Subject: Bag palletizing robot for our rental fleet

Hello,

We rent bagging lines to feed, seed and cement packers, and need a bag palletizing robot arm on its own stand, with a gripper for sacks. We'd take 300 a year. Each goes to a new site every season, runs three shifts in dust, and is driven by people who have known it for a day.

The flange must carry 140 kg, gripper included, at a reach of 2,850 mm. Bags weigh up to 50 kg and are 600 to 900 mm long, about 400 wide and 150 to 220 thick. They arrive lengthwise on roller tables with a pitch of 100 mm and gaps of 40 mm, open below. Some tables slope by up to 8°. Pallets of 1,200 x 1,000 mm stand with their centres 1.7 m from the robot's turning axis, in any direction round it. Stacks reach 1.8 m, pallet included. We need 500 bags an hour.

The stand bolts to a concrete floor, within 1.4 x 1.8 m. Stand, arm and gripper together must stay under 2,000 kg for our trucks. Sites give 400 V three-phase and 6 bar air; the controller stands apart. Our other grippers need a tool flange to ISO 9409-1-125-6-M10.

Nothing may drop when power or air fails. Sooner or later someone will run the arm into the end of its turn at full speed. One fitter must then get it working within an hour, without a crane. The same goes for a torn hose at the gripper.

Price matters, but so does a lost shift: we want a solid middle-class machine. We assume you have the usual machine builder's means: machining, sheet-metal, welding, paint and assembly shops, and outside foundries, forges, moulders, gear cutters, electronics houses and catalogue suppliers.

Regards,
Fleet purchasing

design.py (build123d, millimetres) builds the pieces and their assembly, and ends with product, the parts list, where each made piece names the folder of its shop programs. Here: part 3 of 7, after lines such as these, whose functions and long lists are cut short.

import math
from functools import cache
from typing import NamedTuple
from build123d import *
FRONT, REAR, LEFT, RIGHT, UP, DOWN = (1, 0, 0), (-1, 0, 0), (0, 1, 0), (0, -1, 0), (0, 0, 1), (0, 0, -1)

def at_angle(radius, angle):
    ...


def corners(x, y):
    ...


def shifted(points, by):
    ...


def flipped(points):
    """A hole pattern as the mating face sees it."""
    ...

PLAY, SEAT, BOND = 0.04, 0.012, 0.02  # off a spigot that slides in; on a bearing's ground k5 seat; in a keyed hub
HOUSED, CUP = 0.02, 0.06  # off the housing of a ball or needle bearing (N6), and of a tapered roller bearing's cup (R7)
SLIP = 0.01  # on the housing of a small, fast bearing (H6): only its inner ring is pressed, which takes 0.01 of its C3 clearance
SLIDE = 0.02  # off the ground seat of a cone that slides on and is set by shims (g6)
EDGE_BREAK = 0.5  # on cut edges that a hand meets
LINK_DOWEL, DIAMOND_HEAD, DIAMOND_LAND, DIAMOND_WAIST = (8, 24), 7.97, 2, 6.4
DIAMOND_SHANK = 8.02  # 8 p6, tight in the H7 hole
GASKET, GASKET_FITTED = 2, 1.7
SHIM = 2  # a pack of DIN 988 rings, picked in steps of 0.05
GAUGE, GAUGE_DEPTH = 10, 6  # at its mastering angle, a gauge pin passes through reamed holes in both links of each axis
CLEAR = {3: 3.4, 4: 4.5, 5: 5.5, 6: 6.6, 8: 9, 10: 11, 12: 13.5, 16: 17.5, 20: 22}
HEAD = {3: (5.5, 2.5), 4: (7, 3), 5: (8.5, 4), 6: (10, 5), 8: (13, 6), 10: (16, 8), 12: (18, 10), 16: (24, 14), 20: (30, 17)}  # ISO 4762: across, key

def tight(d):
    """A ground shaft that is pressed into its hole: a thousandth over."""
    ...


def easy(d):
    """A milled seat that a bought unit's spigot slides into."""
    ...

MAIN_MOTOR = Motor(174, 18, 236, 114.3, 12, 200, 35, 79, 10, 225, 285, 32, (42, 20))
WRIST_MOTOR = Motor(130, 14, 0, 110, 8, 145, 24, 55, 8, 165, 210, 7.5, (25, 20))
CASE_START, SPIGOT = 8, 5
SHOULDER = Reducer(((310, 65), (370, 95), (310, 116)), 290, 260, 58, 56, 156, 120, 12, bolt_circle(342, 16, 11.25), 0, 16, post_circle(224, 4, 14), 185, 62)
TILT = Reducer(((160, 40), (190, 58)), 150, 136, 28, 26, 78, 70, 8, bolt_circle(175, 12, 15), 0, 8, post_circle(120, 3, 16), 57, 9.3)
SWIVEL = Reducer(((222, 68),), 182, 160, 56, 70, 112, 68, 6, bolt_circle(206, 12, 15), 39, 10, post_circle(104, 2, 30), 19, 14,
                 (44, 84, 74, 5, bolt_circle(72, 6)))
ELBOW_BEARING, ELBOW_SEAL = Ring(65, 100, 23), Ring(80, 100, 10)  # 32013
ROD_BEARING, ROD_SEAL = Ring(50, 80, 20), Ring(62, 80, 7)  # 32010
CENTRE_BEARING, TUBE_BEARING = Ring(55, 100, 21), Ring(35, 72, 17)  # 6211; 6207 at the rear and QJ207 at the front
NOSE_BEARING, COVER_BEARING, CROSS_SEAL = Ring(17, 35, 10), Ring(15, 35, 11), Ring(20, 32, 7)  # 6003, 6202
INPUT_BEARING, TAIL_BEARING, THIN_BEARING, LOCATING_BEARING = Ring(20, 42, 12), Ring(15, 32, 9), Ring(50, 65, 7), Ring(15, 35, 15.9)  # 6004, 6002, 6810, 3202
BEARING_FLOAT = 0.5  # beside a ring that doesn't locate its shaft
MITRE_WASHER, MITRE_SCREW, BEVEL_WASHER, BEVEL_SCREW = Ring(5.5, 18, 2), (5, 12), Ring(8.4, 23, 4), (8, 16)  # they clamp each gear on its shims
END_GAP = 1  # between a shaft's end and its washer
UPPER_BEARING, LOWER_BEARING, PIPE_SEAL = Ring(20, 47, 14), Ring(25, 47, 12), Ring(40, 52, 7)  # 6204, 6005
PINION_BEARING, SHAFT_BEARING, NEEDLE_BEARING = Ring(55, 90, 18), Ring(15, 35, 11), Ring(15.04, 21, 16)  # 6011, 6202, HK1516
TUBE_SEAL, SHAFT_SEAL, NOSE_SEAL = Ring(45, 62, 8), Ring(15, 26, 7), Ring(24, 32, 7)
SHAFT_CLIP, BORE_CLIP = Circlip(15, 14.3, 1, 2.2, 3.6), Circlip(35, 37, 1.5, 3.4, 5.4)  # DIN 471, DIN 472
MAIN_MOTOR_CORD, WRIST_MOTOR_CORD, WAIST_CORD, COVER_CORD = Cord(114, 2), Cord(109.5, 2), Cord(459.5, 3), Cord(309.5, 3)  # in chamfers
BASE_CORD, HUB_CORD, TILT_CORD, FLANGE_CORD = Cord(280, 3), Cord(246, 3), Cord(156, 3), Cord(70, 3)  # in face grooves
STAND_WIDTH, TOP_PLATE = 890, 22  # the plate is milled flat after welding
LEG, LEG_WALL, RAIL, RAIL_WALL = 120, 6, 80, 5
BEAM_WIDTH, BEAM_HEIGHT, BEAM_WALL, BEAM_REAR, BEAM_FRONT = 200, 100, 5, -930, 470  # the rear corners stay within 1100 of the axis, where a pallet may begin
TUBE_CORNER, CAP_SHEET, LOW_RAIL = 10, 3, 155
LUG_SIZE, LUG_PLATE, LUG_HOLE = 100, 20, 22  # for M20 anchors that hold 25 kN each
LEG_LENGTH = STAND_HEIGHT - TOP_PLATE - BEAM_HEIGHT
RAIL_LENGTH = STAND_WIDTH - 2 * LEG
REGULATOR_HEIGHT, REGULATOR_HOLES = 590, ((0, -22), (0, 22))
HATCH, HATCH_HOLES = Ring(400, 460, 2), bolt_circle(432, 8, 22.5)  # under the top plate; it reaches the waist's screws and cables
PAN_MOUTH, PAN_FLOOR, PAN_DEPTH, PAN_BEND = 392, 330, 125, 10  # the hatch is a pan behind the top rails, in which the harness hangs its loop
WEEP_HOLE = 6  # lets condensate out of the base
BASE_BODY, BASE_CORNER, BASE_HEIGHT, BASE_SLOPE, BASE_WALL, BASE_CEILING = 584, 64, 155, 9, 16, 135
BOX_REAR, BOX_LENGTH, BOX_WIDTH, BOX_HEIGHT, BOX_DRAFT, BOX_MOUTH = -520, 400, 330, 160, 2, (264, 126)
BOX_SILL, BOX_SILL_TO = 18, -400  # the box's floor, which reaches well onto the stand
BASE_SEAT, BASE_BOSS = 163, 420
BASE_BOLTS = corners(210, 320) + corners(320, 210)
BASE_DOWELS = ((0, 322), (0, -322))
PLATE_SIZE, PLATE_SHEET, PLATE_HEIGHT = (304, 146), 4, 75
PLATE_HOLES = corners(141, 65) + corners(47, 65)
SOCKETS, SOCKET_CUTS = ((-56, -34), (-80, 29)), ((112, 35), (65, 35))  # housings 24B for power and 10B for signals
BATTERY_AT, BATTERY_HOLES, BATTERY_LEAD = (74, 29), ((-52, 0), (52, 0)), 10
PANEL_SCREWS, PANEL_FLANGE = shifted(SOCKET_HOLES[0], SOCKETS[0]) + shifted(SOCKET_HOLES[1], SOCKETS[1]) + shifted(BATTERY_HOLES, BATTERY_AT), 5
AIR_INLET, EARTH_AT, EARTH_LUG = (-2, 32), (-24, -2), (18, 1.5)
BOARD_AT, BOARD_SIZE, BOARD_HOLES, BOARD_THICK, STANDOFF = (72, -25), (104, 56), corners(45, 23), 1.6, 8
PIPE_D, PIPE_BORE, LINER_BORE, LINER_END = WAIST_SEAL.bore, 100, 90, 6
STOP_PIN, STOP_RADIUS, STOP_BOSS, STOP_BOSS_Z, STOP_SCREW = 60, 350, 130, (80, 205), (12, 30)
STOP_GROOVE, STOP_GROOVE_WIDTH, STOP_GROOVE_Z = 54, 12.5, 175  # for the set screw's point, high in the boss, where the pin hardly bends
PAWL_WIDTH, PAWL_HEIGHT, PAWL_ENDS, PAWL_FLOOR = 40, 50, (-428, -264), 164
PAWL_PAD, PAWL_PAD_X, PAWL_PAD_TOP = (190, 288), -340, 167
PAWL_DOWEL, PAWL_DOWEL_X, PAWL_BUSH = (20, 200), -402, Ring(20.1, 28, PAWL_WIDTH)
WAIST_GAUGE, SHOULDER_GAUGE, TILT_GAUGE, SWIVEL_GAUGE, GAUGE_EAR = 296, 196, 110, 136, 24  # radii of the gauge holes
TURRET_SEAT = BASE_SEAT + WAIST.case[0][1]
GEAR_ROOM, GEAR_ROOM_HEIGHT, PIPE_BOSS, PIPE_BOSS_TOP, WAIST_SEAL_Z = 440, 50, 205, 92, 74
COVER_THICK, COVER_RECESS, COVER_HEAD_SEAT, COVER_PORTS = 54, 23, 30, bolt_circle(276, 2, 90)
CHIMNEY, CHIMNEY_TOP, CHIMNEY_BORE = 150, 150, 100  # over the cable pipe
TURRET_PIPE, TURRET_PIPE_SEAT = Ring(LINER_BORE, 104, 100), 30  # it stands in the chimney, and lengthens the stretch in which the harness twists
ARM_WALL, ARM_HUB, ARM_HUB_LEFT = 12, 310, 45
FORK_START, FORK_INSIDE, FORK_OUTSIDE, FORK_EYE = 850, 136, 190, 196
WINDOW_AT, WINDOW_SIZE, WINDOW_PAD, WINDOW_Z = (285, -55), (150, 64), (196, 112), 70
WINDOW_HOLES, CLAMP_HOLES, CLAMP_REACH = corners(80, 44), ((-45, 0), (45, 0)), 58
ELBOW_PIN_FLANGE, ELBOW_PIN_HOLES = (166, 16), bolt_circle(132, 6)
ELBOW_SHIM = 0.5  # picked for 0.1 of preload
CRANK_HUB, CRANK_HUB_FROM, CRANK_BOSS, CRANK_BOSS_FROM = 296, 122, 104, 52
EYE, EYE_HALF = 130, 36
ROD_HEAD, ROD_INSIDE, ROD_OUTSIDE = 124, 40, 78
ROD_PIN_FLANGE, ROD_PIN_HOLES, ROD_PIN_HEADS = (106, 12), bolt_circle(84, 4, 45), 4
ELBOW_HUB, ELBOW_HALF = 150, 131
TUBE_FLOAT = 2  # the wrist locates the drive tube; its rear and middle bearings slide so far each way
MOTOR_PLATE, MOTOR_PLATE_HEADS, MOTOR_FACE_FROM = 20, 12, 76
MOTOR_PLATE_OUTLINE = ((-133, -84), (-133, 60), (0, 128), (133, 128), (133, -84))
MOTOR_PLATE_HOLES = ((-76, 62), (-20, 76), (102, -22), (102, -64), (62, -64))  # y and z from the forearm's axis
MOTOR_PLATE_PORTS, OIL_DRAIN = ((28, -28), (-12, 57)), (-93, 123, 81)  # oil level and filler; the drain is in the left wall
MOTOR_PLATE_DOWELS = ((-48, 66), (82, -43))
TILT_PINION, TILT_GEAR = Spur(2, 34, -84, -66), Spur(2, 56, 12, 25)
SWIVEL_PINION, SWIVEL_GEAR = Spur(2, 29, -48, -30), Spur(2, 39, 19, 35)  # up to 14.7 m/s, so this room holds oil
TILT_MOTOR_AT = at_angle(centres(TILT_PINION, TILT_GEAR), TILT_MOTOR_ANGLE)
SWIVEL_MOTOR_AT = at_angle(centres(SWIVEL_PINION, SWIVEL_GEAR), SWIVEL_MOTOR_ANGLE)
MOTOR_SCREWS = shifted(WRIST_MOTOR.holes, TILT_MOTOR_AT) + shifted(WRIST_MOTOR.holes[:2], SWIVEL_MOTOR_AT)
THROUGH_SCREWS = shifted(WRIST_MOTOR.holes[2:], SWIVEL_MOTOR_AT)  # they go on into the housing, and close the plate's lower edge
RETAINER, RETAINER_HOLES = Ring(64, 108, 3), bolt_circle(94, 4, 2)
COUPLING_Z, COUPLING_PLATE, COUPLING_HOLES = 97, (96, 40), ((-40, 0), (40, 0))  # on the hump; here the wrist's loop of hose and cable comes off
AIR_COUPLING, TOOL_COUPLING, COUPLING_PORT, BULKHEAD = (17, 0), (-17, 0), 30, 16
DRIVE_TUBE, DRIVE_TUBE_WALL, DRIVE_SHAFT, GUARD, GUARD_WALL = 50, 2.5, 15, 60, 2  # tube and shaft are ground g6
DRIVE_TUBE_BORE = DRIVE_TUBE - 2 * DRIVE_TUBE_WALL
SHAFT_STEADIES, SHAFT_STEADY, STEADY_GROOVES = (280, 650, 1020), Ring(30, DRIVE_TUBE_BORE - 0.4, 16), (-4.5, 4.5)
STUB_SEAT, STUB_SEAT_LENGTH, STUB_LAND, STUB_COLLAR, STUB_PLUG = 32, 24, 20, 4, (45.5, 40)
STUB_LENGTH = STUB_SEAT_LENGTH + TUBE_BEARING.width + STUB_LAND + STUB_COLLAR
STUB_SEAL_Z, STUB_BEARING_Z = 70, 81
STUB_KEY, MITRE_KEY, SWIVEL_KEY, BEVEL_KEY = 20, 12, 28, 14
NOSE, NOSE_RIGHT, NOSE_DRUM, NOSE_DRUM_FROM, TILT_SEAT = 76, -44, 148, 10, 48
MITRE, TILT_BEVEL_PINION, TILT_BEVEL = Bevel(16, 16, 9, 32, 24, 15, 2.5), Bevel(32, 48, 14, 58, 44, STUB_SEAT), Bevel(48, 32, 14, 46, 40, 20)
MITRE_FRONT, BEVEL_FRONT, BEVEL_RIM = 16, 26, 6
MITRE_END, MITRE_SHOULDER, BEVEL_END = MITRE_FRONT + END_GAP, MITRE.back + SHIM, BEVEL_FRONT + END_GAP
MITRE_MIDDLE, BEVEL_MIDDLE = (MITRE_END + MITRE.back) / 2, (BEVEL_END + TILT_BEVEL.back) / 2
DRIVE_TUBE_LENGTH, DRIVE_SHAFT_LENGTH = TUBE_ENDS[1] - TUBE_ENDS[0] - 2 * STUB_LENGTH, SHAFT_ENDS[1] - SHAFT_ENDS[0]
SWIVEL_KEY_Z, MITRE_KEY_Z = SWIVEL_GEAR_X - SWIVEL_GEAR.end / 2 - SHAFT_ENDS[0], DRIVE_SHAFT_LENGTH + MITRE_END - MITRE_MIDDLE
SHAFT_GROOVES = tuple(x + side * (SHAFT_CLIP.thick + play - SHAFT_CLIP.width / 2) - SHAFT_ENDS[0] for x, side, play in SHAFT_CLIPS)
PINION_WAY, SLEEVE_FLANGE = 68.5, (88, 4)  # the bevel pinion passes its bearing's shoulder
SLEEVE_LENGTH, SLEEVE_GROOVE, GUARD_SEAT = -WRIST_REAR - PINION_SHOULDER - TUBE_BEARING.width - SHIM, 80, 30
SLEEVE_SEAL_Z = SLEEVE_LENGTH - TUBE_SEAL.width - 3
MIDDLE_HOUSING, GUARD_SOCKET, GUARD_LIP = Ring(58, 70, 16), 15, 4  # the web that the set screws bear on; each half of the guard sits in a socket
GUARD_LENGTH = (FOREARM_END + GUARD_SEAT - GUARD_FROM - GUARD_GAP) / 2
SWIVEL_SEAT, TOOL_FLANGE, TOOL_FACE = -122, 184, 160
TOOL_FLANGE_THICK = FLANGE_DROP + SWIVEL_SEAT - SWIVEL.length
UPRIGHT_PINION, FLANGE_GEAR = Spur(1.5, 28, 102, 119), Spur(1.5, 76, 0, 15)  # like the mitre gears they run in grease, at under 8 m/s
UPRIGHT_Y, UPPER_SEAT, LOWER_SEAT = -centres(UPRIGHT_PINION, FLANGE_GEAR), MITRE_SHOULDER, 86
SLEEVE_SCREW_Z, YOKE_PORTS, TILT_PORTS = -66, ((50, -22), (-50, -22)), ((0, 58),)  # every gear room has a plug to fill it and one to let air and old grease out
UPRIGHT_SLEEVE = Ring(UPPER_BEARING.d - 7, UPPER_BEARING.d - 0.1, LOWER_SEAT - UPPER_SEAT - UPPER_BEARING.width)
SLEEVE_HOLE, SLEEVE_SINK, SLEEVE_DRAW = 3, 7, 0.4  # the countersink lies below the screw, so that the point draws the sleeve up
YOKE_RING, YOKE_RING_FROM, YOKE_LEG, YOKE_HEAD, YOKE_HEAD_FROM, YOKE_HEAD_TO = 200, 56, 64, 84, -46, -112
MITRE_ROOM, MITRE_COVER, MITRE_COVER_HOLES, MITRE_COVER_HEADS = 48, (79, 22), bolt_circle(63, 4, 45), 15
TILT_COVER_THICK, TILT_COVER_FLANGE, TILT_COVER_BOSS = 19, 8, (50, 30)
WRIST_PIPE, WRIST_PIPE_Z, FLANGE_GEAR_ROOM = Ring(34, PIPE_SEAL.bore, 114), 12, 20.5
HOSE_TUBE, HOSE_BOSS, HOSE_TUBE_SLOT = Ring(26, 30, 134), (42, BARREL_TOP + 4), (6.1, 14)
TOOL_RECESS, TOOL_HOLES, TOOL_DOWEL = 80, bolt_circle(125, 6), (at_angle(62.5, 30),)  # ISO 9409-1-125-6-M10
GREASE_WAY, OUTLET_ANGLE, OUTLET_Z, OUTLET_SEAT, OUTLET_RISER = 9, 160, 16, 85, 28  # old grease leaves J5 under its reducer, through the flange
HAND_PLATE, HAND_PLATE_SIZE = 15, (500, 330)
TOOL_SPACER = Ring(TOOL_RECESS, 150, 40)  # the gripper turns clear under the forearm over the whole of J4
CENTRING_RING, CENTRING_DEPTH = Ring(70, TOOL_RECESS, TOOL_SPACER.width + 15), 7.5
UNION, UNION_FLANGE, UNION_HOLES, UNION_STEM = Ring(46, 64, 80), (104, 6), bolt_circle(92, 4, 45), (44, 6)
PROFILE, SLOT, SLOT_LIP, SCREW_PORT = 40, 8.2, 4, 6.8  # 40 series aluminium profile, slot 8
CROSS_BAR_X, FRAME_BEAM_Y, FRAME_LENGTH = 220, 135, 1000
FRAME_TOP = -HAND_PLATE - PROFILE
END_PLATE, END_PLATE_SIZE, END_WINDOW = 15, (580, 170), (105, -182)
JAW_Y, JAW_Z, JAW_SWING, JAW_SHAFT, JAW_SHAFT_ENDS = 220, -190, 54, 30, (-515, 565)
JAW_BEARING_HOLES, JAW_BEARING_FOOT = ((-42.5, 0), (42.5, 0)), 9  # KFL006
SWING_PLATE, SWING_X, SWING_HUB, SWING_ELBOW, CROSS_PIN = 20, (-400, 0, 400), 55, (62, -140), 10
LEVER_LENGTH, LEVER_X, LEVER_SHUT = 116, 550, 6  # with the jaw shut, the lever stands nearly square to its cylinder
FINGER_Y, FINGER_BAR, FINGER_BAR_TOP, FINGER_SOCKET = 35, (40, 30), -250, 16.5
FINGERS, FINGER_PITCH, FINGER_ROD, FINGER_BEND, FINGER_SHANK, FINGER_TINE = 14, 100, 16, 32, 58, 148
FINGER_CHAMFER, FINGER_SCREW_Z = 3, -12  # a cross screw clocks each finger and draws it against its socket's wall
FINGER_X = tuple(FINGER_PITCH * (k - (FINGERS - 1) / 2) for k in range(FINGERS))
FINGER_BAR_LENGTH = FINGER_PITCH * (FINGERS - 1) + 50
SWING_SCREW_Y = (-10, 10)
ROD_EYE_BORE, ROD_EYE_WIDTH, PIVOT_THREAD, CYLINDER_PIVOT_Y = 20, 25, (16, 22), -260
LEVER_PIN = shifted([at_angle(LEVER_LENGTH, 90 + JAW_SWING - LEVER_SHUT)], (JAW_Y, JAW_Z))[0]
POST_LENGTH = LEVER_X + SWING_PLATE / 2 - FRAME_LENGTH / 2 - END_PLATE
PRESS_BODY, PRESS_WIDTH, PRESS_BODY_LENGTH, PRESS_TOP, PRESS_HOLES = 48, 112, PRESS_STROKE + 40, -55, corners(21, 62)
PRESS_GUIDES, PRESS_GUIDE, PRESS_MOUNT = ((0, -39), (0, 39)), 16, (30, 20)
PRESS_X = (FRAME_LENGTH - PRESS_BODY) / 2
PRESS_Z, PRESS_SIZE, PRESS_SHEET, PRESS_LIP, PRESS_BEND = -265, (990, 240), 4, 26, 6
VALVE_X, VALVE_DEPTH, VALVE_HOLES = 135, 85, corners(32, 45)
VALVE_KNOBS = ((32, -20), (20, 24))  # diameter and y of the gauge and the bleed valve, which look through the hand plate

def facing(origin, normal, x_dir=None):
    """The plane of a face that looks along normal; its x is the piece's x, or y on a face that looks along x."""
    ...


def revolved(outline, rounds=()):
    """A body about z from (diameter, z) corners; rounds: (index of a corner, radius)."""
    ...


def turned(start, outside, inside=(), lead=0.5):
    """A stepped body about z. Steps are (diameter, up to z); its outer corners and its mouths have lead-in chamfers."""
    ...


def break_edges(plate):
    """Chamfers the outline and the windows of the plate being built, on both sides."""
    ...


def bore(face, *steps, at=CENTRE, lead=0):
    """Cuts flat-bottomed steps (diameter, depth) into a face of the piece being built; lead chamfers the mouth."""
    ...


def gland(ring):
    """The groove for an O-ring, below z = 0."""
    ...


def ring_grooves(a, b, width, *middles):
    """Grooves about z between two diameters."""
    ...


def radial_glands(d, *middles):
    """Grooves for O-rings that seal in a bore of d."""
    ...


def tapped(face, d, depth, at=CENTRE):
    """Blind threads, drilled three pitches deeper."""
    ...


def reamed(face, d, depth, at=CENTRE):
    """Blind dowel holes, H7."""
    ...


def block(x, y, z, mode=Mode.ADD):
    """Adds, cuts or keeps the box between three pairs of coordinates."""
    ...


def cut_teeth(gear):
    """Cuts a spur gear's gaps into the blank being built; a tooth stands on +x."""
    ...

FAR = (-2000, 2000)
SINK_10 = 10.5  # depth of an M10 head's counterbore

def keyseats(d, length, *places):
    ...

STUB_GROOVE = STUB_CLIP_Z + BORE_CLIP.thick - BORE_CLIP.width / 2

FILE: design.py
def make_tube_stub():
    """One end of the tilt drive tube, pressed in and drawn off by its collar. Inside are the seats of the drive shaft's bearings and seal"""
    (plug, length), land = STUB_PLUG, STUB_LENGTH - STUB_COLLAR
    outside = [(STUB_SEAT - BOND, STUB_SEAT_LENGTH), (TUBE_BEARING.bore + SEAT, land - STUB_LAND), (TUBE_SEAL.bore, land), (DRIVE_TUBE + 2, STUB_LENGTH), (tight(plug), STUB_LENGTH + length)]
    inside = [(NEEDLE_BEARING.d - HOUSED, NEEDLE_BEARING.width), (DRIVE_SHAFT + 2, STUB_SEAL_Z), (SHAFT_SEAL.d, STUB_BEARING_Z), (LOCATING_BEARING.d + PLAY, STUB_LENGTH + length)]
    with BuildPart() as stub:
        add(turned(0, outside, inside))
        add(ring_grooves(BORE_CLIP.d, BORE_CLIP.groove, BORE_CLIP.width, STUB_GROOVE), mode=Mode.SUBTRACT)
        keyseats(STUB_SEAT, STUB_KEY, STUB_SEAT_LENGTH / 2)
    return stub.part


def round_tube(d, wall, length):
    with BuildPart() as tube:
        with BuildSketch():
            Circle(d / 2)
            Circle(d / 2 - wall, mode=Mode.SUBTRACT)
        extrude(amount=length)
    return tube.part


def make_drive_tube():
    with BuildPart() as tube:
        add(round_tube(DRIVE_TUBE, DRIVE_TUBE_WALL, DRIVE_TUBE_LENGTH))
        for end in (facing((0, 0, 0), DOWN), Plane.XY.offset(DRIVE_TUBE_LENGTH)):
            bore(end, (STUB_PLUG[0], STUB_PLUG[1] + 2), lead=0.25)
    return tube.part


def make_guard_tube():
    """Two stand still round the drive tube from the elbow's gear room to the wrist, so that no cable or hose can touch what turns"""
    return round_tube(GUARD, GUARD_WALL, GUARD_LENGTH)


def make_middle_housing():
    """Carries the drive tube's middle bearing. Three set screws in the forearm centre it and hold it"""
    web = THIN_BEARING.width + MIDDLE_HOUSING.width
    inside = [(THIN_BEARING.d + SLIP, THIN_BEARING.width + TUBE_FLOAT), (MIDDLE_HOUSING.bore, web), (GUARD + 0.3, web + GUARD_SOCKET)]
    return turned(-GUARD_LIP - GUARD_SOCKET, [(MIDDLE_HOUSING.d, web + GUARD_SOCKET)], inside)


def make_guard_ring():
    """Closes the middle housing, and takes the guard's rear half"""
    return turned(-GUARD_LIP - GUARD_SOCKET, [(THIN_BEARING.d - PLAY, -TUBE_FLOAT)], [(GUARD + 0.3, -GUARD_LIP), (MIDDLE_HOUSING.bore, -TUBE_FLOAT)])


def make_drive_shaft():
    with BuildPart() as shaft:
        add(turned(0, [(DRIVE_SHAFT, DRIVE_SHAFT_LENGTH)]))
        add(ring_grooves(DRIVE_SHAFT + 1, SHAFT_CLIP.groove, SHAFT_CLIP.width, *SHAFT_GROOVES), mode=Mode.SUBTRACT)
        keyseats(DRIVE_SHAFT, SWIVEL_KEY, SWIVEL_KEY_Z)
        keyseats(DRIVE_SHAFT, MITRE_KEY, MITRE_KEY_Z)
        tapped(Plane.XY.offset(DRIVE_SHAFT_LENGTH), *MITRE_SCREW)
    return shaft.part


def make_shaft_steady():
    """Carries a bearing that circlips locate on the drive shaft. Two O-rings centre it in the tube's drawn bore; it goes in and out with the shaft"""
    half = SHAFT_STEADY.width / 2
    with BuildPart() as steady:
        add(turned(-half, [(SHAFT_STEADY.d, half)], [(SHAFT_STEADY.bore, -SHAFT_BEARING.width / 2), (SHAFT_BEARING.d - HOUSED, half)]))
        add(radial_glands(DRIVE_TUBE_BORE, *STEADY_GROOVES), mode=Mode.SUBTRACT)
    return steady.part


def make_wrist_sleeve():
    """Reaches from the forearm's end to the bevel pinion's bearing and takes its thrust; it holds the guard, and seals the wrist's gear room"""
    inside = [(GUARD + 0.3, GUARD_SEAT), (GUARD - 2 * GUARD_WALL, SLEEVE_SEAL_Z), (TUBE_SEAL.d, SLEEVE_LENGTH)]
    with BuildPart() as sleeve:
        add(turned(0, [SLEEVE_FLANGE, (TUBE_BEARING.d - PLAY, SLEEVE_LENGTH)], inside))
        add(radial_glands(TUBE_BEARING.d, SLEEVE_GROOVE), mode=Mode.SUBTRACT)
    return sleeve.part


SLEEVE_SINK_FACE = facing((UPRIGHT_SLEEVE.d / 2, 0, SLEEVE_DRAW - SLEEVE_SCREW_Z), FRONT)


def make_upright_sleeve():
    """It is faced to take the end play out of both bearings; a set screw's point in its countersink locks it against the mitre gear's thrust"""
    inside, outside, length = UPRIGHT_SLEEVE
    with BuildPart() as sleeve:
        add(turned(LOWER_SEAT - length, [(outside, LOWER_SEAT)], [(inside, LOWER_SEAT)]))
        bore(SLEEVE_SINK_FACE, (SLEEVE_HOLE, outside / 2), lead=(SLEEVE_SINK - SLEEVE_HOLE) / 2)
    return sleeve.part


CROSS_SHAFT_KEYS = (MITRE_MIDDLE, MITRE_MIDDLE - UPRIGHT_Y)
CROSS_SHOULDER, COVER_BEARING_Z = MITRE_FRONT - UPRIGHT_Y - SHIM, MITRE.back - UPRIGHT_Y
CROSS_WASHER_Z = COVER_BEARING_Z + COVER_BEARING.width


def make_cross_shaft():
    """Takes the flange's drive along the tilt axis, from the nose into the yoke"""
    end = CROSS_WASHER_Z - END_GAP
    steps = [(MITRE.bore, MITRE_SHOULDER + BEARING_FLOAT), (NOSE_BEARING.bore + SEAT, -NOSE_RIGHT), (CROSS_SEAL.bore, CROSS_SHOULDER), (MITRE.bore + SEAT, end)]
    with BuildPart() as shaft:
        add(turned(MITRE_END, steps, lead=0.3))
        keyseats(MITRE.bore, MITRE_KEY, *CROSS_SHAFT_KEYS)
        for face in (facing((0, 0, MITRE_END), DOWN), Plane.XY.offset(end)):
            tapped(face, *MITRE_SCREW)
    return shaft.part


def make_upright_shaft():
    gear = UPRIGHT_PINION
    seats = [(UPPER_BEARING.bore + SEAT, UPPER_SEAT + UPPER_BEARING.width), (LOWER_BEARING.bore + SEAT, LOWER_SEAT + LOWER_BEARING.width)]
    with BuildPart() as shaft:
        add(turned(MITRE_END, [(MITRE.bore, MITRE.back + BEARING_FLOAT), *seats, (30, gear.start), (gear.tip, gear.end)]))
        tapped(facing((0, 0, MITRE_END), DOWN), *MITRE_SCREW)
        keyseats(MITRE.bore, MITRE_KEY, MITRE_MIDDLE)
        cut_teeth(gear)
    return shaft.part


PIPE_LENGTH = TURRET_SEAT + PIPE_BOSS_TOP + 6 - BASE_CEILING


def make_cable_pipe():
    return turned(0, [(tight(PIPE_D), BASE_SEAT - BASE_CEILING), (PIPE_D + 3, PIPE_LENGTH - 28), (PIPE_D, PIPE_LENGTH)], [(PIPE_BORE, PIPE_LENGTH)], lead=1)


def make_pipe_liner():
    """Keeps the twisting harness off the steel pipe and its ends"""
    top = PIPE_LENGTH + LINER_END
    return turned(-LINER_END, [(PIPE_BORE - 2, PIPE_LENGTH - 30), (tight(PIPE_BORE), PIPE_LENGTH), (PIPE_D - 2, top)], [(LINER_BORE, top)], lead=1.5)


def make_turret_pipe():
    """Carries the waist grommet high over the chimney"""
    bore_d, d, height = TURRET_PIPE
    return turned(-TURRET_PIPE_SEAT, [(tight(CHIMNEY_BORE), 0), (d, height)], [(bore_d, height)], lead=1)


COVER_D = SHOULDER.case[1][0] + 8

def make_reducer_cover():
    """Closes a shoulder reducer and carries its motor."""
    outside = Plane.XY.offset(COVER_THICK)
    with BuildPart() as cover:
        add(turned(0, [(COVER_D, COVER_THICK)], lead=1))
        bore(facing((0, 0, 0), DOWN), (SHOULDER.case[2][0], COVER_RECESS), lead=COVER_CORD.lead)
        bore(outside, (MAIN_MOTOR.spigot, COVER_THICK), lead=MAIN_MOTOR_CORD.lead)
        bore(outside, (20, COVER_THICK - COVER_HEAD_SEAT), (CLEAR[SHOULDER.case_screw], COVER_THICK), at=SHOULDER.case_holes)
        tapped(outside, MAIN_MOTOR.screw, 20, MAIN_MOTOR.holes)
        bore(outside, (10, COVER_THICK), at=COVER_PORTS)
    return cover.part


def make_centre_pin():
    seat = CENTRE_BEARING.bore
    return turned(ARM_HUB_LEFT - CENTRE_BEARING.width, [(seat + SEAT, ARM_HUB_LEFT), (seat + 9, CRANK_BOSS_FROM), (tight(seat), CRANK_BOSS_FROM + 48)], lead=1)


ELBOW_BEARING_Y = ELBOW_HALF - ELBOW_SEAL.width - 2 - ELBOW_BEARING.width
ROD_BEARING_Z = EYE_HALF - ROD_SEAL.width - 1 - ROD_BEARING.width
ROD_SLEEVE = ROD_OUTSIDE - ROD_BEARING_Z - ROD_BEARING.width


def make_elbow_pin():
    """The rod's pull keeps the load nearly along the lower arm, so it never travels round the cone: the cup is pressed, and the pin slides in."""
    start, thick = ELBOW_BEARING_Y - FORK_OUTSIDE - ELBOW_SHIM, ELBOW_PIN_FLANGE[1]
    with BuildPart() as pin:
        add(turned(start, [(ELBOW_BEARING.bore - SLIDE, start + ELBOW_BEARING.width), (ELBOW_SEAL.bore - PLAY, 0), ELBOW_PIN_FLANGE], lead=1))
        tapped(Plane.XY.offset(thick), 12, 24)  # for a puller
        bore(Plane.XY.offset(thick), (18, SINK_10), (CLEAR[10], thick), at=ELBOW_PIN_HOLES)
    return pin.part


def make_elbow_shim():
    """Half a ring under an elbow pin's flange; it is changed from outside, with the pin in its bearing"""
    d = ELBOW_PIN_FLANGE[0]
    with BuildPart() as shim:
        with BuildSketch():
            Circle(d / 2)
            Circle(ELBOW_SEAL.bore / 2 + 0.5, mode=Mode.SUBTRACT)
            with Locations((0.5, 0)):
                Rectangle(d, d, align=(Align.MIN, Align.CENTER), mode=Mode.INTERSECT)
            with Locations(*ELBOW_PIN_HOLES):
                Circle(CLEAR[10] / 2, mode=Mode.SUBTRACT)
        extrude(amount=ELBOW_SHIM)
    return shim.part


def make_rod_pin():
    start, thick = 2 - 2 * ROD_OUTSIDE, ROD_PIN_FLANGE[1]
    with BuildPart() as pin:
        add(turned(start, [(ROD_BEARING.bore + SEAT, -ROD_SLEEVE), (ROD_SEAL.bore - PLAY, 0), ROD_PIN_FLANGE], lead=1))
        tapped(facing((0, 0, start), DOWN), 16, 30)
        bore(Plane.XY.offset(thick), (14, thick - ROD_PIN_HEADS), (CLEAR[8], thick), at=ROD_PIN_HOLES)
    return pin.part


def make_bearing_spacer():
    """Lies between the cones of a rod eye, and is faced to set their preload; its collar centres it in the eye until the pin comes"""
    hub, half = ROD_BEARING.bore + 9, ROD_BEARING_Z
    return turned(-half, [(hub, -half / 2), (ROD_BEARING.d - 8.6, half / 2), (hub, half)], [(ROD_BEARING.bore + 0.3, half)], lead=0.8)


def make_pin_cap():
    """Carries the pin's far end and clamps cones and spacer; its flange stands clear of the fork."""
    d, thick = ROD_PIN_FLANGE
    return turned(-ROD_SLEEVE, [(ROD_SEAL.bore - PLAY, 0.5), (d, thick)], [(ROD_BEARING.bore + SEAT + PLAY, 0), (CLEAR[16], thick)], lead=1)


def make_motor_plate():
    with BuildPart() as plate:
        with BuildSketch() as outline:
            Polygon(*flipped(MOTOR_PLATE_OUTLINE), align=None)
            fillet(outline.vertices(), 14)
        extrude(amount=MOTOR_PLATE)
        face = Plane.XY.offset(MOTOR_PLATE)
        for at, pinion in zip(flipped([TILT_MOTOR_AT, SWIVEL_MOTOR_AT]), (TILT_PINION, SWIVEL_PINION)):
            bore(face, (easy(WRIST_MOTOR.spigot), SPIGOT + 2), (pinion.tip + 4, MOTOR_PLATE), at=[at], lead=WRIST_MOTOR_CORD.lead)
        for d, at in ((WRIST_MOTOR.screw, MOTOR_SCREWS), (CLEAR[WRIST_MOTOR.screw], THROUGH_SCREWS), (8, MOTOR_PLATE_DOWELS)):
            bore(face, (d, MOTOR_PLATE), at=flipped(at))
        bore(face, (15, MOTOR_PLATE - MOTOR_PLATE_HEADS), (CLEAR[8], MOTOR_PLATE), at=flipped(MOTOR_PLATE_HOLES))
        bore(face, (10, MOTOR_PLATE), at=flipped(MOTOR_PLATE_PORTS))
    return plate.part


def make_bearing_retainer():
    with BuildPart() as retainer:
        with BuildSketch():
            Circle(RETAINER.d / 2)
            Circle(RETAINER.bore / 2, mode=Mode.SUBTRACT)
            with Locations(*RETAINER_HOLES):
                Circle(CLEAR[5] / 2, mode=Mode.SUBTRACT)
        extrude(amount=RETAINER.width)
    return retainer.part


def make_tilt_cover():
    """Closes the tilt reducer; its boss carries the tail of the input shaft"""
    outside = [(TILT.race - PLAY, 0), (TILT.case[1][0], TILT_COVER_FLANGE), (TILT.race + 8, TILT_COVER_THICK), TILT_COVER_BOSS]
    floor = TILT.length - TILT.case[1][1]
    seat = floor + TAIL_BEARING.width + BEARING_FLOAT
    with BuildPart() as cover:
        add(turned(-4, outside, [(TILT.carrier + 6, floor), (TAIL_BEARING.d + SLIP, seat), (26, seat + 1), (10, TILT_COVER_BOSS[1])], lead=1))
        bore(Plane.XY.offset(TILT_COVER_FLANGE), (CLEAR[TILT.case_screw], TILT_COVER_FLANGE), at=TILT.case_holes)
        bore(Plane.XY.offset(TILT_COVER_THICK), (10, 8), at=TILT_PORTS)
        add(facing((0, 0, 0), DOWN) * gland(TILT_CORD), mode=Mode.SUBTRACT)
    return cover.part


def make_mitre_cover():
    """Takes the cross shaft's thrust, on shims that leave it no end play."""
    start, seat, thick = COVER_BEARING_Z + YOKE_HEAD_TO, CROSS_WASHER_Z + SHIM + YOKE_HEAD_TO, MITRE_COVER[1]
    with BuildPart() as cover:
        add(turned(start, [(MITRE_ROOM - PLAY, 0), MITRE_COVER], [(COVER_BEARING.d + SLIP, seat), (26, seat + 4), (10, thick)]))
        bore(Plane.XY.offset(thick), (11, thick - MITRE_COVER_HEADS), (CLEAR[6], thick), at=MITRE_COVER_HOLES)
    return cover.part


FLANGE_OUTLET = Plane((*at_angle(OUTLET_SEAT, OUTLET_ANGLE), OUTLET_Z), UP, (*at_angle(1, OUTLET_ANGLE), 0))
OUTLET_THREAD, OUTLET_DEPTH, RISER_DEPTH = 9, OUTLET_SEAT - OUTLET_RISER, TOOL_FLANGE_THICK - OUTLET_Z + 5


def make_tool_flange():
    """ISO 9409-1-125-6-M10 below, a recess for the reducer's carrier above."""
    seat, top, pipe, carrier = TOOL_FLANGE_THICK, TOOL_FLANGE_THICK + 7, WRIST_PIPE, SWIVEL.carrier
    outside = [(TOOL_RECESS + 2, 0), (TOOL_FACE, 0), (TOOL_FLANGE, 18), (TOOL_FLANGE, top), (carrier + 2, top)]
    inside = [(carrier, top - 1), (carrier, seat), (pipe.d + 2, seat), (pipe.d, seat - 1), (pipe.d, WRIST_PIPE_Z), (pipe.bore, WRIST_PIPE_Z), (pipe.bore, 8), (TOOL_RECESS, 8), (TOOL_RECESS, 1)]
    face = facing((0, 0, 0), DOWN)
    with BuildPart() as flange:
        add(revolved(outside + inside))
        bore(face, (17, SINK_10), (CLEAR[10], seat), at=SWIVEL.carrier_holes)
        add(Plane.XY.offset(seat) * gland(FLANGE_CORD), mode=Mode.SUBTRACT)
        tapped(face, 10, 17.5, TOOL_HOLES)
        reamed(face, 10, 12, flipped(TOOL_DOWEL))
        bore(FLANGE_OUTLET.offset(8), (16, 8))
        bore(FLANGE_OUTLET, (10, OUTLET_THREAD), (GREASE_WAY, OUTLET_DEPTH))
        bore(Plane.XY.offset(seat), (GREASE_WAY + 1, RISER_DEPTH), at=[at_angle(OUTLET_RISER, OUTLET_ANGLE)])
    return flange.part


def make_wrist_pipe():
    pipe = WRIST_PIPE
    return turned(0, [(tight(pipe.d), pipe.width)], [(pipe.bore, pipe.width)], lead=0.8)


def make_hose_tube():
    """Stands still in the yoke, leads hose and cable through J5, and holds the tongue of the rotary union's stem in a slot"""
    tube, (width, length) = HOSE_TUBE, HOSE_TUBE_SLOT
    with BuildPart() as guide:
        add(turned(-tube.width, [(tube.d - 1, -12), (tight(tube.d), 0), (tube.d + 4, 3)], [(tube.bore, 3)]))
        with BuildSketch(Plane.YZ), Locations((0, -tube.width)):
            SlotOverall(2 * length, width, rotation=90)
        extrude(amount=tube.d, mode=Mode.SUBTRACT)
    return guide.part


def make_stop_pin():
    """Carries the pawl against two of the base's lugs. It hangs on a set screw in its groove, and is renewed from below, in front of the base"""
    with BuildPart() as pin:
        add(turned(PAWL_PAD_TOP + 3 - TURRET_SEAT, [(STOP_PIN - PLAY, STOP_BOSS_Z[1])], lead=1))
        add(ring_grooves(STOP_PIN + 1, STOP_GROOVE, STOP_GROOVE_WIDTH, STOP_GROOVE_Z), mode=Mode.SUBTRACT)
    return pin.part


def make_stop_pawl():
    """A bar that slides on its dowel, which is z"""
    with BuildPart() as pawl:
        block([x - PAWL_DOWEL_X for x in PAWL_ENDS], (-PAWL_HEIGHT / 2, PAWL_HEIGHT / 2), (0, PAWL_WIDTH))
        bore(Plane.XY.offset(PAWL_WIDTH), (PAWL_BUSH.d, PAWL_WIDTH), lead=1)
    return pawl.part


def make_plate_gasket():
    with BuildPart() as gasket:
        with BuildSketch():
            RectangleRounded(*PLATE_SIZE, 8)
            RectangleRounded(BOX_MOUTH[0], 2 * (PLATE_HEIGHT - BOX_SILL), 4, mode=Mode.SUBTRACT)
            with Locations(*PLATE_HOLES):
                Circle(CLEAR[6] / 2, mode=Mode.SUBTRACT)
        extrude(amount=GASKET)
    return gasket.part


def make_connector_plate():
    with BuildPart() as plate:
        with BuildSketch():
            RectangleRounded(*PLATE_SIZE, 8)
            for at, cut in zip(SOCKETS, SOCKET_CUTS):
                with Locations(at):
                    RectangleRounded(*cut, 3, mode=Mode.SUBTRACT)
        extrude(amount=PLATE_SHEET)
        break_edges(plate)
        face = Plane.XY.offset(PLATE_SHEET)
        bore(face, (CLEAR[6], PLATE_SHEET), at=PLATE_HOLES)
        bore(face, (4, PLATE_SHEET), at=PANEL_SCREWS)
        bore(face, (4.2, PLATE_SHEET), at=shifted(BOARD_HOLES, BOARD_AT))
        for d, at in ((BATTERY_LEAD, BATTERY_AT), (16.5, AIR_INLET), (6, EARTH_AT)):
            bore(face, (d, PLATE_SHEET), at=[at])
    return plate.part


def make_clamp_plate():
    """Covers the lower arm's cable window and carries the harness clamps."""
    with BuildPart() as plate:
        with BuildSketch():
            RectangleRounded(WINDOW_PAD[0] - 10, WINDOW_PAD[1] - 4, 12)
            with Locations(*WINDOW_HOLES, *CLAMP_HOLES):
                Circle(CLEAR[6] / 2, mode=Mode.SUBTRACT)
        extrude(amount=PLATE_SHEET)
    return plate.part


def make_coupling_plate():
    with BuildPart() as plate:
        with BuildSketch():
            RectangleRounded(*COUPLING_PLATE, 12)
            for d, at in ((CLEAR[6], COUPLING_HOLES), (BULKHEAD + 0.5, (AIR_COUPLING, TOOL_COUPLING))):
                with Locations(*at):
                    Circle(d / 2, mode=Mode.SUBTRACT)
        extrude(amount=PLATE_SHEET)
    return plate.part


def make_encoder_board():
    """Shares supply, battery and data lines among the five encoders"""
    with BuildPart() as board:
        with BuildSketch():
            Rectangle(*BOARD_SIZE)
            with Locations(*BOARD_HOLES):
                Circle(1.6, mode=Mode.SUBTRACT)
        extrude(amount=BOARD_THICK)
    return board.part


# ================================================================ Stand
def box_tube(width, height, wall, length):
    with BuildPart() as tube:
        with BuildSketch():
            RectangleRounded(width, height, TUBE_CORNER)
            RectangleRounded(width - 2 * wall, height - 2 * wall, TUBE_CORNER - wall, mode=Mode.SUBTRACT)
        extrude(amount=length)
    return tube.part


REGULATOR_FACE = facing((LEG / 2, -22, REGULATOR_HEIGHT), FRONT)


def make_leg():
    with BuildPart() as leg:
        add(box_tube(LEG, LEG, LEG_WALL, LEG_LENGTH))
        bore(REGULATOR_FACE, (6, LEG_WALL), at=REGULATOR_HOLES)  # they also vent the leg for welding
    return leg.part


def vented_tube(width, height, wall, length):
    with BuildPart() as tube:
        add(box_tube(width, height, wall, length))
        bore(facing((0, -height / 2, length / 2), RIGHT), (7, wall))  # welding vent
    return tube.part


def make_rail():
    return vented_tube(RAIL, RAIL, RAIL_WALL, RAIL_LENGTH)


def make_floor_beam():
    return vented_tube(BEAM_WIDTH, BEAM_HEIGHT, BEAM_WALL, BEAM_FRONT - BEAM_REAR)


def make_beam_cap():
    with BuildPart() as cap:
        with BuildSketch():
            RectangleRounded(BEAM_WIDTH - BEAM_WALL, BEAM_HEIGHT - BEAM_WALL, TUBE_CORNER - 2)
        extrude(amount=CAP_SHEET)
    return cap.part


def make_anchor_lug():
    with BuildPart() as lug:
        with BuildSketch() as outline:
            Rectangle(LUG_SIZE, LUG_SIZE)
            fillet(outline.vertices().group_by(Axis.Y)[-1], 20)
            with Locations((0, 10)):
                Circle(LUG_HOLE / 2, mode=Mode.SUBTRACT)
        extrude(amount=LUG_PLATE)
    return lug.part


def make_top_plate():
    with BuildPart() as plate:
        with BuildSketch():
            RectangleRounded(STAND_WIDTH + 16, STAND_WIDTH + 16, 18)
            Circle(HATCH.bore / 2, mode=Mode.SUBTRACT)
        extrude(amount=TOP_PLATE)
        break_edges(plate)
        bore(Plane.XY.offset(TOP_PLATE), (20, TOP_PLATE), at=BASE_BOLTS)
        bore(Plane.XY.offset(TOP_PLATE), (16, TOP_PLATE), at=BASE_DOWELS)
        tapped(facing((0, 0, 0), DOWN), 6, 14, HATCH_HOLES)
    return plate.part


def pan_inside():
    """The hatch's inner face as radius and depth, from the axis to the rim."""
    return FilletPolyline((0, PAN_DEPTH), (PAN_FLOOR / 2, PAN_DEPTH), (PAN_MOUTH / 2, 0), (HATCH.d / 2, 0), radius=PAN_BEND)


def make_hatch():
    with BuildPart() as hatch:
        with BuildSketch(Plane.XZ):
            with BuildLine():
                pan_inside()
                offset(amount=HATCH.width, side=Side.LEFT)
            make_face()
        revolve(axis=Axis.Z)
        bore(Plane.XY.offset(HATCH.width), (CLEAR[6], HATCH.width), at=HATCH_HOLES)
        bore(Plane.XY.offset(PAN_DEPTH + HATCH.width), (WEEP_HOLE, HATCH.width))
    return hatch.part


def make_hatch_gasket():
    with BuildPart() as gasket:
        with BuildSketch():
            Circle(HATCH.d / 2)
            with Locations(*HATCH_HOLES):
                Circle(CLEAR[6] / 2, mode=Mode.SUBTRACT)
            Circle(HATCH.bore / 2, mode=Mode.SUBTRACT)
        extrude(amount=GASKET)
    return gasket.part


# ================================================================ Gripper
FRAME_SCREWS = corners(CROSS_BAR_X, FRAME_BEAM_Y)
BEAM_PORTS = ((0, -PROFILE / 2), (0, PROFILE / 2))
END_PLATE_SCREWS = shifted(corners(FRAME_BEAM_Y, PROFILE / 2), (0, FRAME_TOP - PROFILE))
PRESS_SCREWS = shifted(PRESS_HOLES, (0, PRESS_TOP - PRESS_BODY_LENGTH / 2))
PRESS_PLATE_HOLES = shifted(PRESS_GUIDES, (PRESS_X, 0)) + shifted(PRESS_GUIDES, (-PRESS_X, 0))
JAW_BEARING_SCREWS = shifted(JAW_BEARING_HOLES, (JAW_Y, JAW_Z)) + shifted(JAW_BEARING_HOLES, (-JAW_Y, JAW_Z))
CYLINDER_PIVOT = (CYLINDER_PIVOT_Y, LEVER_PIN[1])
CROSS_PIN_SEATS = [*(Pos(0, 0, x) for x in SWING_X), Pos(0, 0, LEVER_X) * Rot(0, 0, -LEVER_SHUT)]
PROFILE_HOLLOW = ((17, -6), (17, 6), (7, 12), (-7, 12), (-17, 6), (-17, -6), (-7, -12), (7, -12))


def make_hand_plate():
    with BuildPart() as plate:
        with BuildSketch():
            RectangleRounded(*HAND_PLATE_SIZE, 12)
            with Locations(*corners(95, 112)):
                SlotOverall(140, 50, mode=Mode.SUBTRACT)
        extrude(amount=HAND_PLATE)
        break_edges(plate)
        face = Plane.XY.offset(HAND_PLATE)
        bore(face, (TOOL_RECESS, CENTRING_DEPTH), (UNION.d, HAND_PLATE), lead=1)
        for d, at in ((CLEAR[10], TOOL_HOLES), (10, TOOL_DOWEL), (CLEAR[8], FRAME_SCREWS), (CLEAR[5], shifted(VALVE_HOLES, (VALVE_X, 0)))):
            bore(face, (d, HAND_PLATE), at=at)
        for d, at in ((5, UNION_HOLES), (GAUGE, [(0, SWIVEL_GAUGE)]), *((d + 4, [(VALVE_X, y)]) for d, y in VALVE_KNOBS)):
            bore(face, (d, HAND_PLATE), at=at)
    return plate.part


def make_centring_ring():
    ring = CENTRING_RING
    return turned(-ring.width / 2, [(ring.d - PLAY, ring.width / 2)], [(ring.bore, ring.width / 2)], lead=1)


def make_tool_spacer():
    ring = TOOL_SPACER
    with BuildPart() as spacer:
        add(turned(0, [(ring.d, ring.width)], [(ring.bore, ring.width)], lead=1))
        bore(Plane.XY.offset(ring.width), (CLEAR[10], ring.width), at=TOOL_HOLES)
        bore(Plane.XY.offset(ring.width), (10, ring.width), at=TOOL_DOWEL)
    return spacer.part


def profile_outline(cells):
    """Corners of a slotted profile, one cell wide and so many high."""
    slot = [(SLOT / 2, 0), (SLOT / 2, SLOT_LIP), (10, SLOT_LIP), (10, 7), (5, 12), (-5, 12), (-10, 7), (-10, SLOT_LIP), (-SLOT / 2, SLOT_LIP), (-SLOT / 2, 0)][::-1]
    points = []
    for turn, (along, out) in enumerate([(1, cells), (cells, 1)] * 2):
        half = along * PROFILE / 2
        side = [(2 - half, 0), *((u + PROFILE * (k + 0.5) - half, depth) for k in range(along) for u, depth in slot), (half - 2, 0)]
        points += [complex(u, depth - out * PROFILE / 2) * 1j**turn for u, depth in side]
    return [(p.real, p.imag) for p in points]


def make_cross_bar():
    length = HAND_PLATE_SIZE[1]
    with BuildPart() as bar:
        with BuildSketch():
            Polygon(*profile_outline(1), align=None)
            Circle(SCREW_PORT / 2, mode=Mode.SUBTRACT)
        extrude(amount=length / 2, both=True)
        bore(facing((0, PROFILE / 2, 0), LEFT), (CLEAR[8], PROFILE), at=[(0, -FRAME_BEAM_Y), (0, FRAME_BEAM_Y)])
    return bar.part


def make_frame_beam():
    with BuildPart() as beam:
        with BuildSketch():
            Polygon(*profile_outline(2), align=None)
            Polygon(*PROFILE_HOLLOW, align=None, mode=Mode.SUBTRACT)
            with Locations(*BEAM_PORTS):
                Circle(SCREW_PORT / 2, mode=Mode.SUBTRACT)
        extrude(amount=FRAME_LENGTH / 2, both=True)
        for end in (1, -1):
            bore(facing((0, 0, end * FRAME_LENGTH / 2), (0, 0, end)), (8, 22), at=BEAM_PORTS)
    return beam.part


def make_end_plate():
    with BuildPart() as plate:
        with BuildSketch():
            with Locations((0, FRAME_TOP)):
                RectangleRounded(*END_PLATE_SIZE, 22, align=(Align.CENTER, Align.MAX))
            with Locations(END_WINDOW, (-END_WINDOW[0], END_WINDOW[1])):
                SlotOverall(100, 48, mode=Mode.SUBTRACT)
            with Locations((-JAW_Y, JAW_Z), (JAW_Y, JAW_Z)):
                Circle(JAW_SHAFT / 2 + 2.5, mode=Mode.SUBTRACT)
        extrude(amount=END_PLATE)
        break_edges(plate)
        for d, at in ((CLEAR[8], END_PLATE_SCREWS), (CLEAR[8], PRESS_SCREWS), (10, JAW_BEARING_SCREWS), (CLEAR[PIVOT_THREAD[0]], [CYLINDER_PIVOT])):
            bore(Plane.XY.offset(END_PLATE), (d, END_PLATE), at=at)
    return plate.part


def pinned_hub():
    """The bore for the jaw shaft and the hole for the cross pin."""
    bore(Plane.XY.offset(SWING_PLATE / 2), (JAW_SHAFT, SWING_PLATE), lead=0.5)
    bore(facing((SWING_HUB / 2 + 2, 0, 0), FRONT), (CROSS_PIN, SWING_HUB + 4))


def make_swing_arm():
    hub, (x, y), half = SWING_HUB / 2, SWING_ELBOW, FINGER_BAR[0] / 2
    with BuildPart() as arm:
        with BuildSketch():
            with BuildLine():
                for way in (1, -1):
                    FilletPolyline((way * hub, 0), (way * hub, -25 + 8 * way), (x + way * 19, y), (FINGER_Y + way * half, FINGER_BAR_TOP + 36), (FINGER_Y + way * half, FINGER_BAR_TOP), radius=40)
                ThreePointArc((hub, 0), (0, hub), (-hub, 0))
                Line((FINGER_Y - half, FINGER_BAR_TOP), (FINGER_Y + half, FINGER_BAR_TOP))
            make_face()
        extrude(amount=SWING_PLATE / 2, both=True)
        pinned_hub()
        tapped(facing((FINGER_Y, FINGER_BAR_TOP, 0), RIGHT), 8, 18, [(u, 0) for u in SWING_SCREW_Y])
    return arm.part


def make_jaw_lever():
    hub, head = SWING_HUB / 2, 20
    with BuildPart() as lever:
        with BuildSketch():
            with BuildLine():
                ThreePointArc((-hub, 0), (0, -hub), (hub, 0))
                ThreePointArc((head, LEVER_LENGTH), (0, LEVER_LENGTH + head), (-head, LEVER_LENGTH))
                for way in (1, -1):
                    Polyline((way * hub, 0), (way * hub, 12), (way * head, LEVER_LENGTH))
            make_face()
        extrude(amount=SWING_PLATE / 2, both=True)
        pinned_hub()
        bore(Plane.XY.offset(SWING_PLATE / 2), (PIVOT_THREAD[0], SWING_PLATE), at=[(0, LEVER_LENGTH)])
    return lever.part


def make_jaw_shaft():
    with BuildPart() as shaft:
        with BuildSketch(Plane.XY.offset(JAW_SHAFT_ENDS[0])):
            Circle(JAW_SHAFT / 2)
        extrude(amount=JAW_SHAFT_ENDS[1] - JAW_SHAFT_ENDS[0])
        with Locations(*CROSS_PIN_SEATS):
            Cylinder(CROSS_PIN / 2, JAW_SHAFT + 2, rotation=(0, 90, 0), mode=Mode.SUBTRACT)
    return shaft.part


def make_finger_bar():
    width, height = FINGER_BAR
    with BuildPart() as bar:
        Box(FINGER_BAR_LENGTH, width, height, align=(Align.CENTER, Align.CENTER, Align.MAX))
        underside = facing((0, 0, -height), DOWN)
        bore(underside, (FINGER_SOCKET, height), at=[(x, 0) for x in FINGER_X])
        bore(facing((0, width / 2, FINGER_SCREW_Z), LEFT), (CLEAR[6], width / 2), at=[(x, 0) for x in FINGER_X])
        bore(underside, (CLEAR[8], height), at=[(x, y) for x in SWING_X for y in SWING_SCREW_Y])
    return bar.part


def make_finger():
    knee = -FINGER_SHANK - FINGER_BEND
    with BuildPart() as finger:
        with BuildLine(Plane.YZ):
            FilletPolyline((0, 0), (0, knee), (-FINGER_BEND - FINGER_TINE, knee), radius=FINGER_BEND)
        with BuildSketch():
            Circle(FINGER_ROD / 2)
        sweep()
        chamfer(finger.faces().sort_by(Axis.Y)[0].edges() + finger.faces().sort_by(Axis.Z)[-1].edges(), FINGER_CHAMFER)
        bore(facing((0, FINGER_ROD, FINGER_SCREW_Z), LEFT), (6, 2 * FINGER_ROD))
    return finger.part


def make_cylinder_post():
    return turned(0, [(44, POST_LENGTH)], [(PIVOT_THREAD[0], POST_LENGTH)])


def make_press_plate():
    length, half = PRESS_SIZE[0], PRESS_SIZE[1] / 2
    with BuildPart() as plate:
        with BuildSketch(Plane.YZ):
            for size, mode in ((PRESS_SHEET, Mode.ADD), (0, Mode.SUBTRACT)):
                with Locations((0, -size)):
                    RectangleRounded(2 * (half - PRESS_SHEET + size), 3 * PRESS_LIP, PRESS_BEND + size, align=(Align.CENTER, Align.MIN), mode=mode)
            Rectangle(3 * half, 2 * PRESS_LIP, mode=Mode.INTERSECT)
        extrude(amount=length / 2, both=True)
        chamfer(plate.edges().group_by(Axis.Z)[-1], EDGE_BREAK)
        bore(Plane.XY, (CLEAR[8], PRESS_SHEET), at=PRESS_PLATE_HOLES)
    return plate.part


# ================================================================ Bought parts
@cache
def cap_screw(d, length, shoulder=None):
    """ISO 4762; with shoulder (diameter, length), ISO 7379."""
    head, key = (1.5 * shoulder[0], shoulder[0] / 2) if shoulder else HEAD[d]
    shank = [(shoulder[0], 0), (shoulder[0], -shoulder[1]), (d, -shoulder[1])] if shoulder else [(d, 0)]
    with BuildPart() as screw:
        add(revolved([(0, d), (head - d / 5, d), (head, 0.9 * d), (head, 0), *shank, (d, 0.6 - length), (d - 1.2, -length), (0, -length)]))
        with BuildSketch(Plane.XY.offset(d)):
            RegularPolygon(key / 2, 6, major_radius=False)
        extrude(amount=-0.55 * d, mode=Mode.SUBTRACT)
    return screw.part


@cache
def button_screw(d, length):
    """ISO 7380."""
    head, height, key = {5: (9.5, 2.75, 3), 8: (14, 4.4, 5)}[d]
    with BuildPart() as screw:
        add(revolved([(0, height), (0.6 * head, height), (head, 0.2 * height), (head, 0), (d, 0), (d, 0.6 - length), (d - 1.2, -length), (0, -length)], [(1, d / 2)]))
        with BuildSketch(Plane.XY.offset(height)):
            RegularPolygon(key / 2, 6, major_radius=False)
        extrude(amount=-0.6 * height, mode=Mode.SUBTRACT)
    return screw.part


@cache
def set_screw(d, length, tip=0):
    """tip: the flat on a cone point."""
    with BuildPart() as screw:
        add(turned(-length, [(d, 0)]))
        if tip:
            add(revolved([(0, -length), (tip, -length), (tip + 2 * length, 0), (0, 0)]), mode=Mode.INTERSECT)
        with BuildSketch():
            RegularPolygon(d / 4, 6, major_radius=False)
        extrude(amount=-0.4 * d, mode=Mode.SUBTRACT)
    return screw.part

@cache
def screw_plug(d, length, head, height):
    with BuildPart() as plug:
        add(turned(-length, [(d, 0), (head, height)]))
        with BuildSketch(Plane.XY.offset(height)):
            RegularPolygon(d / 4, 6, major_radius=False)
        extrude(amount=-d / 2, mode=Mode.SUBTRACT)
    return plug.part


@cache
def dowel(d, length):
    return turned(0, [(d, length)], lead=d / 10)


def make_diamond_pin():
    """Its shank is pressed in with x toward the round dowel, so that the head's two lands bear across that line"""
    d, length = LINK_DOWEL
    apex = math.sqrt(DIAMOND_HEAD**2 - DIAMOND_LAND**2) / 2 * DIAMOND_WAIST / (DIAMOND_WAIST - DIAMOND_LAND)
    with BuildPart() as pin:
        add(turned(0, [(DIAMOND_SHANK, length / 2), (DIAMOND_HEAD, length)], lead=d / 10))
        with BuildSketch(Plane.XY.offset(length / 2)):
            Circle(d)
            Polygon((DIAMOND_WAIST / 2, 0), (0, apex), (-DIAMOND_WAIST / 2, 0), (0, -apex), mode=Mode.SUBTRACT)
        extrude(amount=length / 2, mode=Mode.SUBTRACT)
    return pin.part


@cache
def plain_ring(ring):
    return turned(0, [(ring.d, ring.width)], [(ring.bore, ring.width)], lead=0)


@cache
def lip_seal(ring):
    """DIN 3760 A."""
    inner, outer, width = ring
    wall = min(4, (outer - inner) / 3)
    return revolved([(outer, 0), (outer, width), (inner + 2, width), (inner, width / 2), (inner, 1), (inner + wall, 1), (inner + wall + 1, width - 2), (outer - wall, width - 2), (outer - wall, 0)])


@cache
def o_ring(ring):
    return Solid.make_torus((ring.bore + ring.cord) / 2, ring.cord / 2)


@cache
def circlip(clip):
    """DIN 471 or DIN 472, as it sits in its groove."""
    way, seat = 1 if clip.groove < clip.d else -1, clip.groove / 2
    with BuildPart() as ring:
        add(ring_grooves(clip.groove, clip.groove + 2 * way * clip.lug, clip.thick, clip.thick / 2))
        block((0, clip.d), (-clip.lug - 1, clip.lug + 1), FAR, Mode.INTERSECT)
        add(ring_grooves(clip.groove, clip.groove + 2 * way * clip.back, clip.thick, clip.thick / 2))
        block((0, clip.d), (-1, 1), FAR, Mode.SUBTRACT)
        bore(Plane.XY.offset(clip.thick), (1.7, clip.thick), at=[(seat + way * clip.lug / 2 - 0.4, side * (1 + clip.lug / 2)) for side in (1, -1)])
    return ring.part


@cache
def stop_buffer(buffer):
    d, height, stud, length = buffer
    return revolved([(0, -length), (stud, -length), (stud, 0), (d, 0), (d, height), (0, height)], [(4, 6)])


def make_press_mount():
    """Lets the press plate tilt on an uneven bag without racking the cylinders"""
    with BuildPart() as mount:
        add(turned(0, [PRESS_MOUNT, (8, PRESS_MOUNT[1] + 10)]))
        bore(facing((0, 0, 0), DOWN), (8, 10))
    return mount.part


def make_union_housing():
    with BuildPart() as housing:
        add(turned(-UNION.width, [(UNION.d, -UNION_FLANGE[1]), (UNION_FLANGE[0], 0), (UNION.d - 0.2, 4)]))
        add(turned(8 - UNION.width, [(UNION.bore + 0.1, -4), (UNION_STEM[0] + 0.1, 4)], lead=0), mode=Mode.SUBTRACT)
        bore(Plane.XY, (CLEAR[5], UNION_FLANGE[1]), at=UNION_HOLES)
    return housing.part
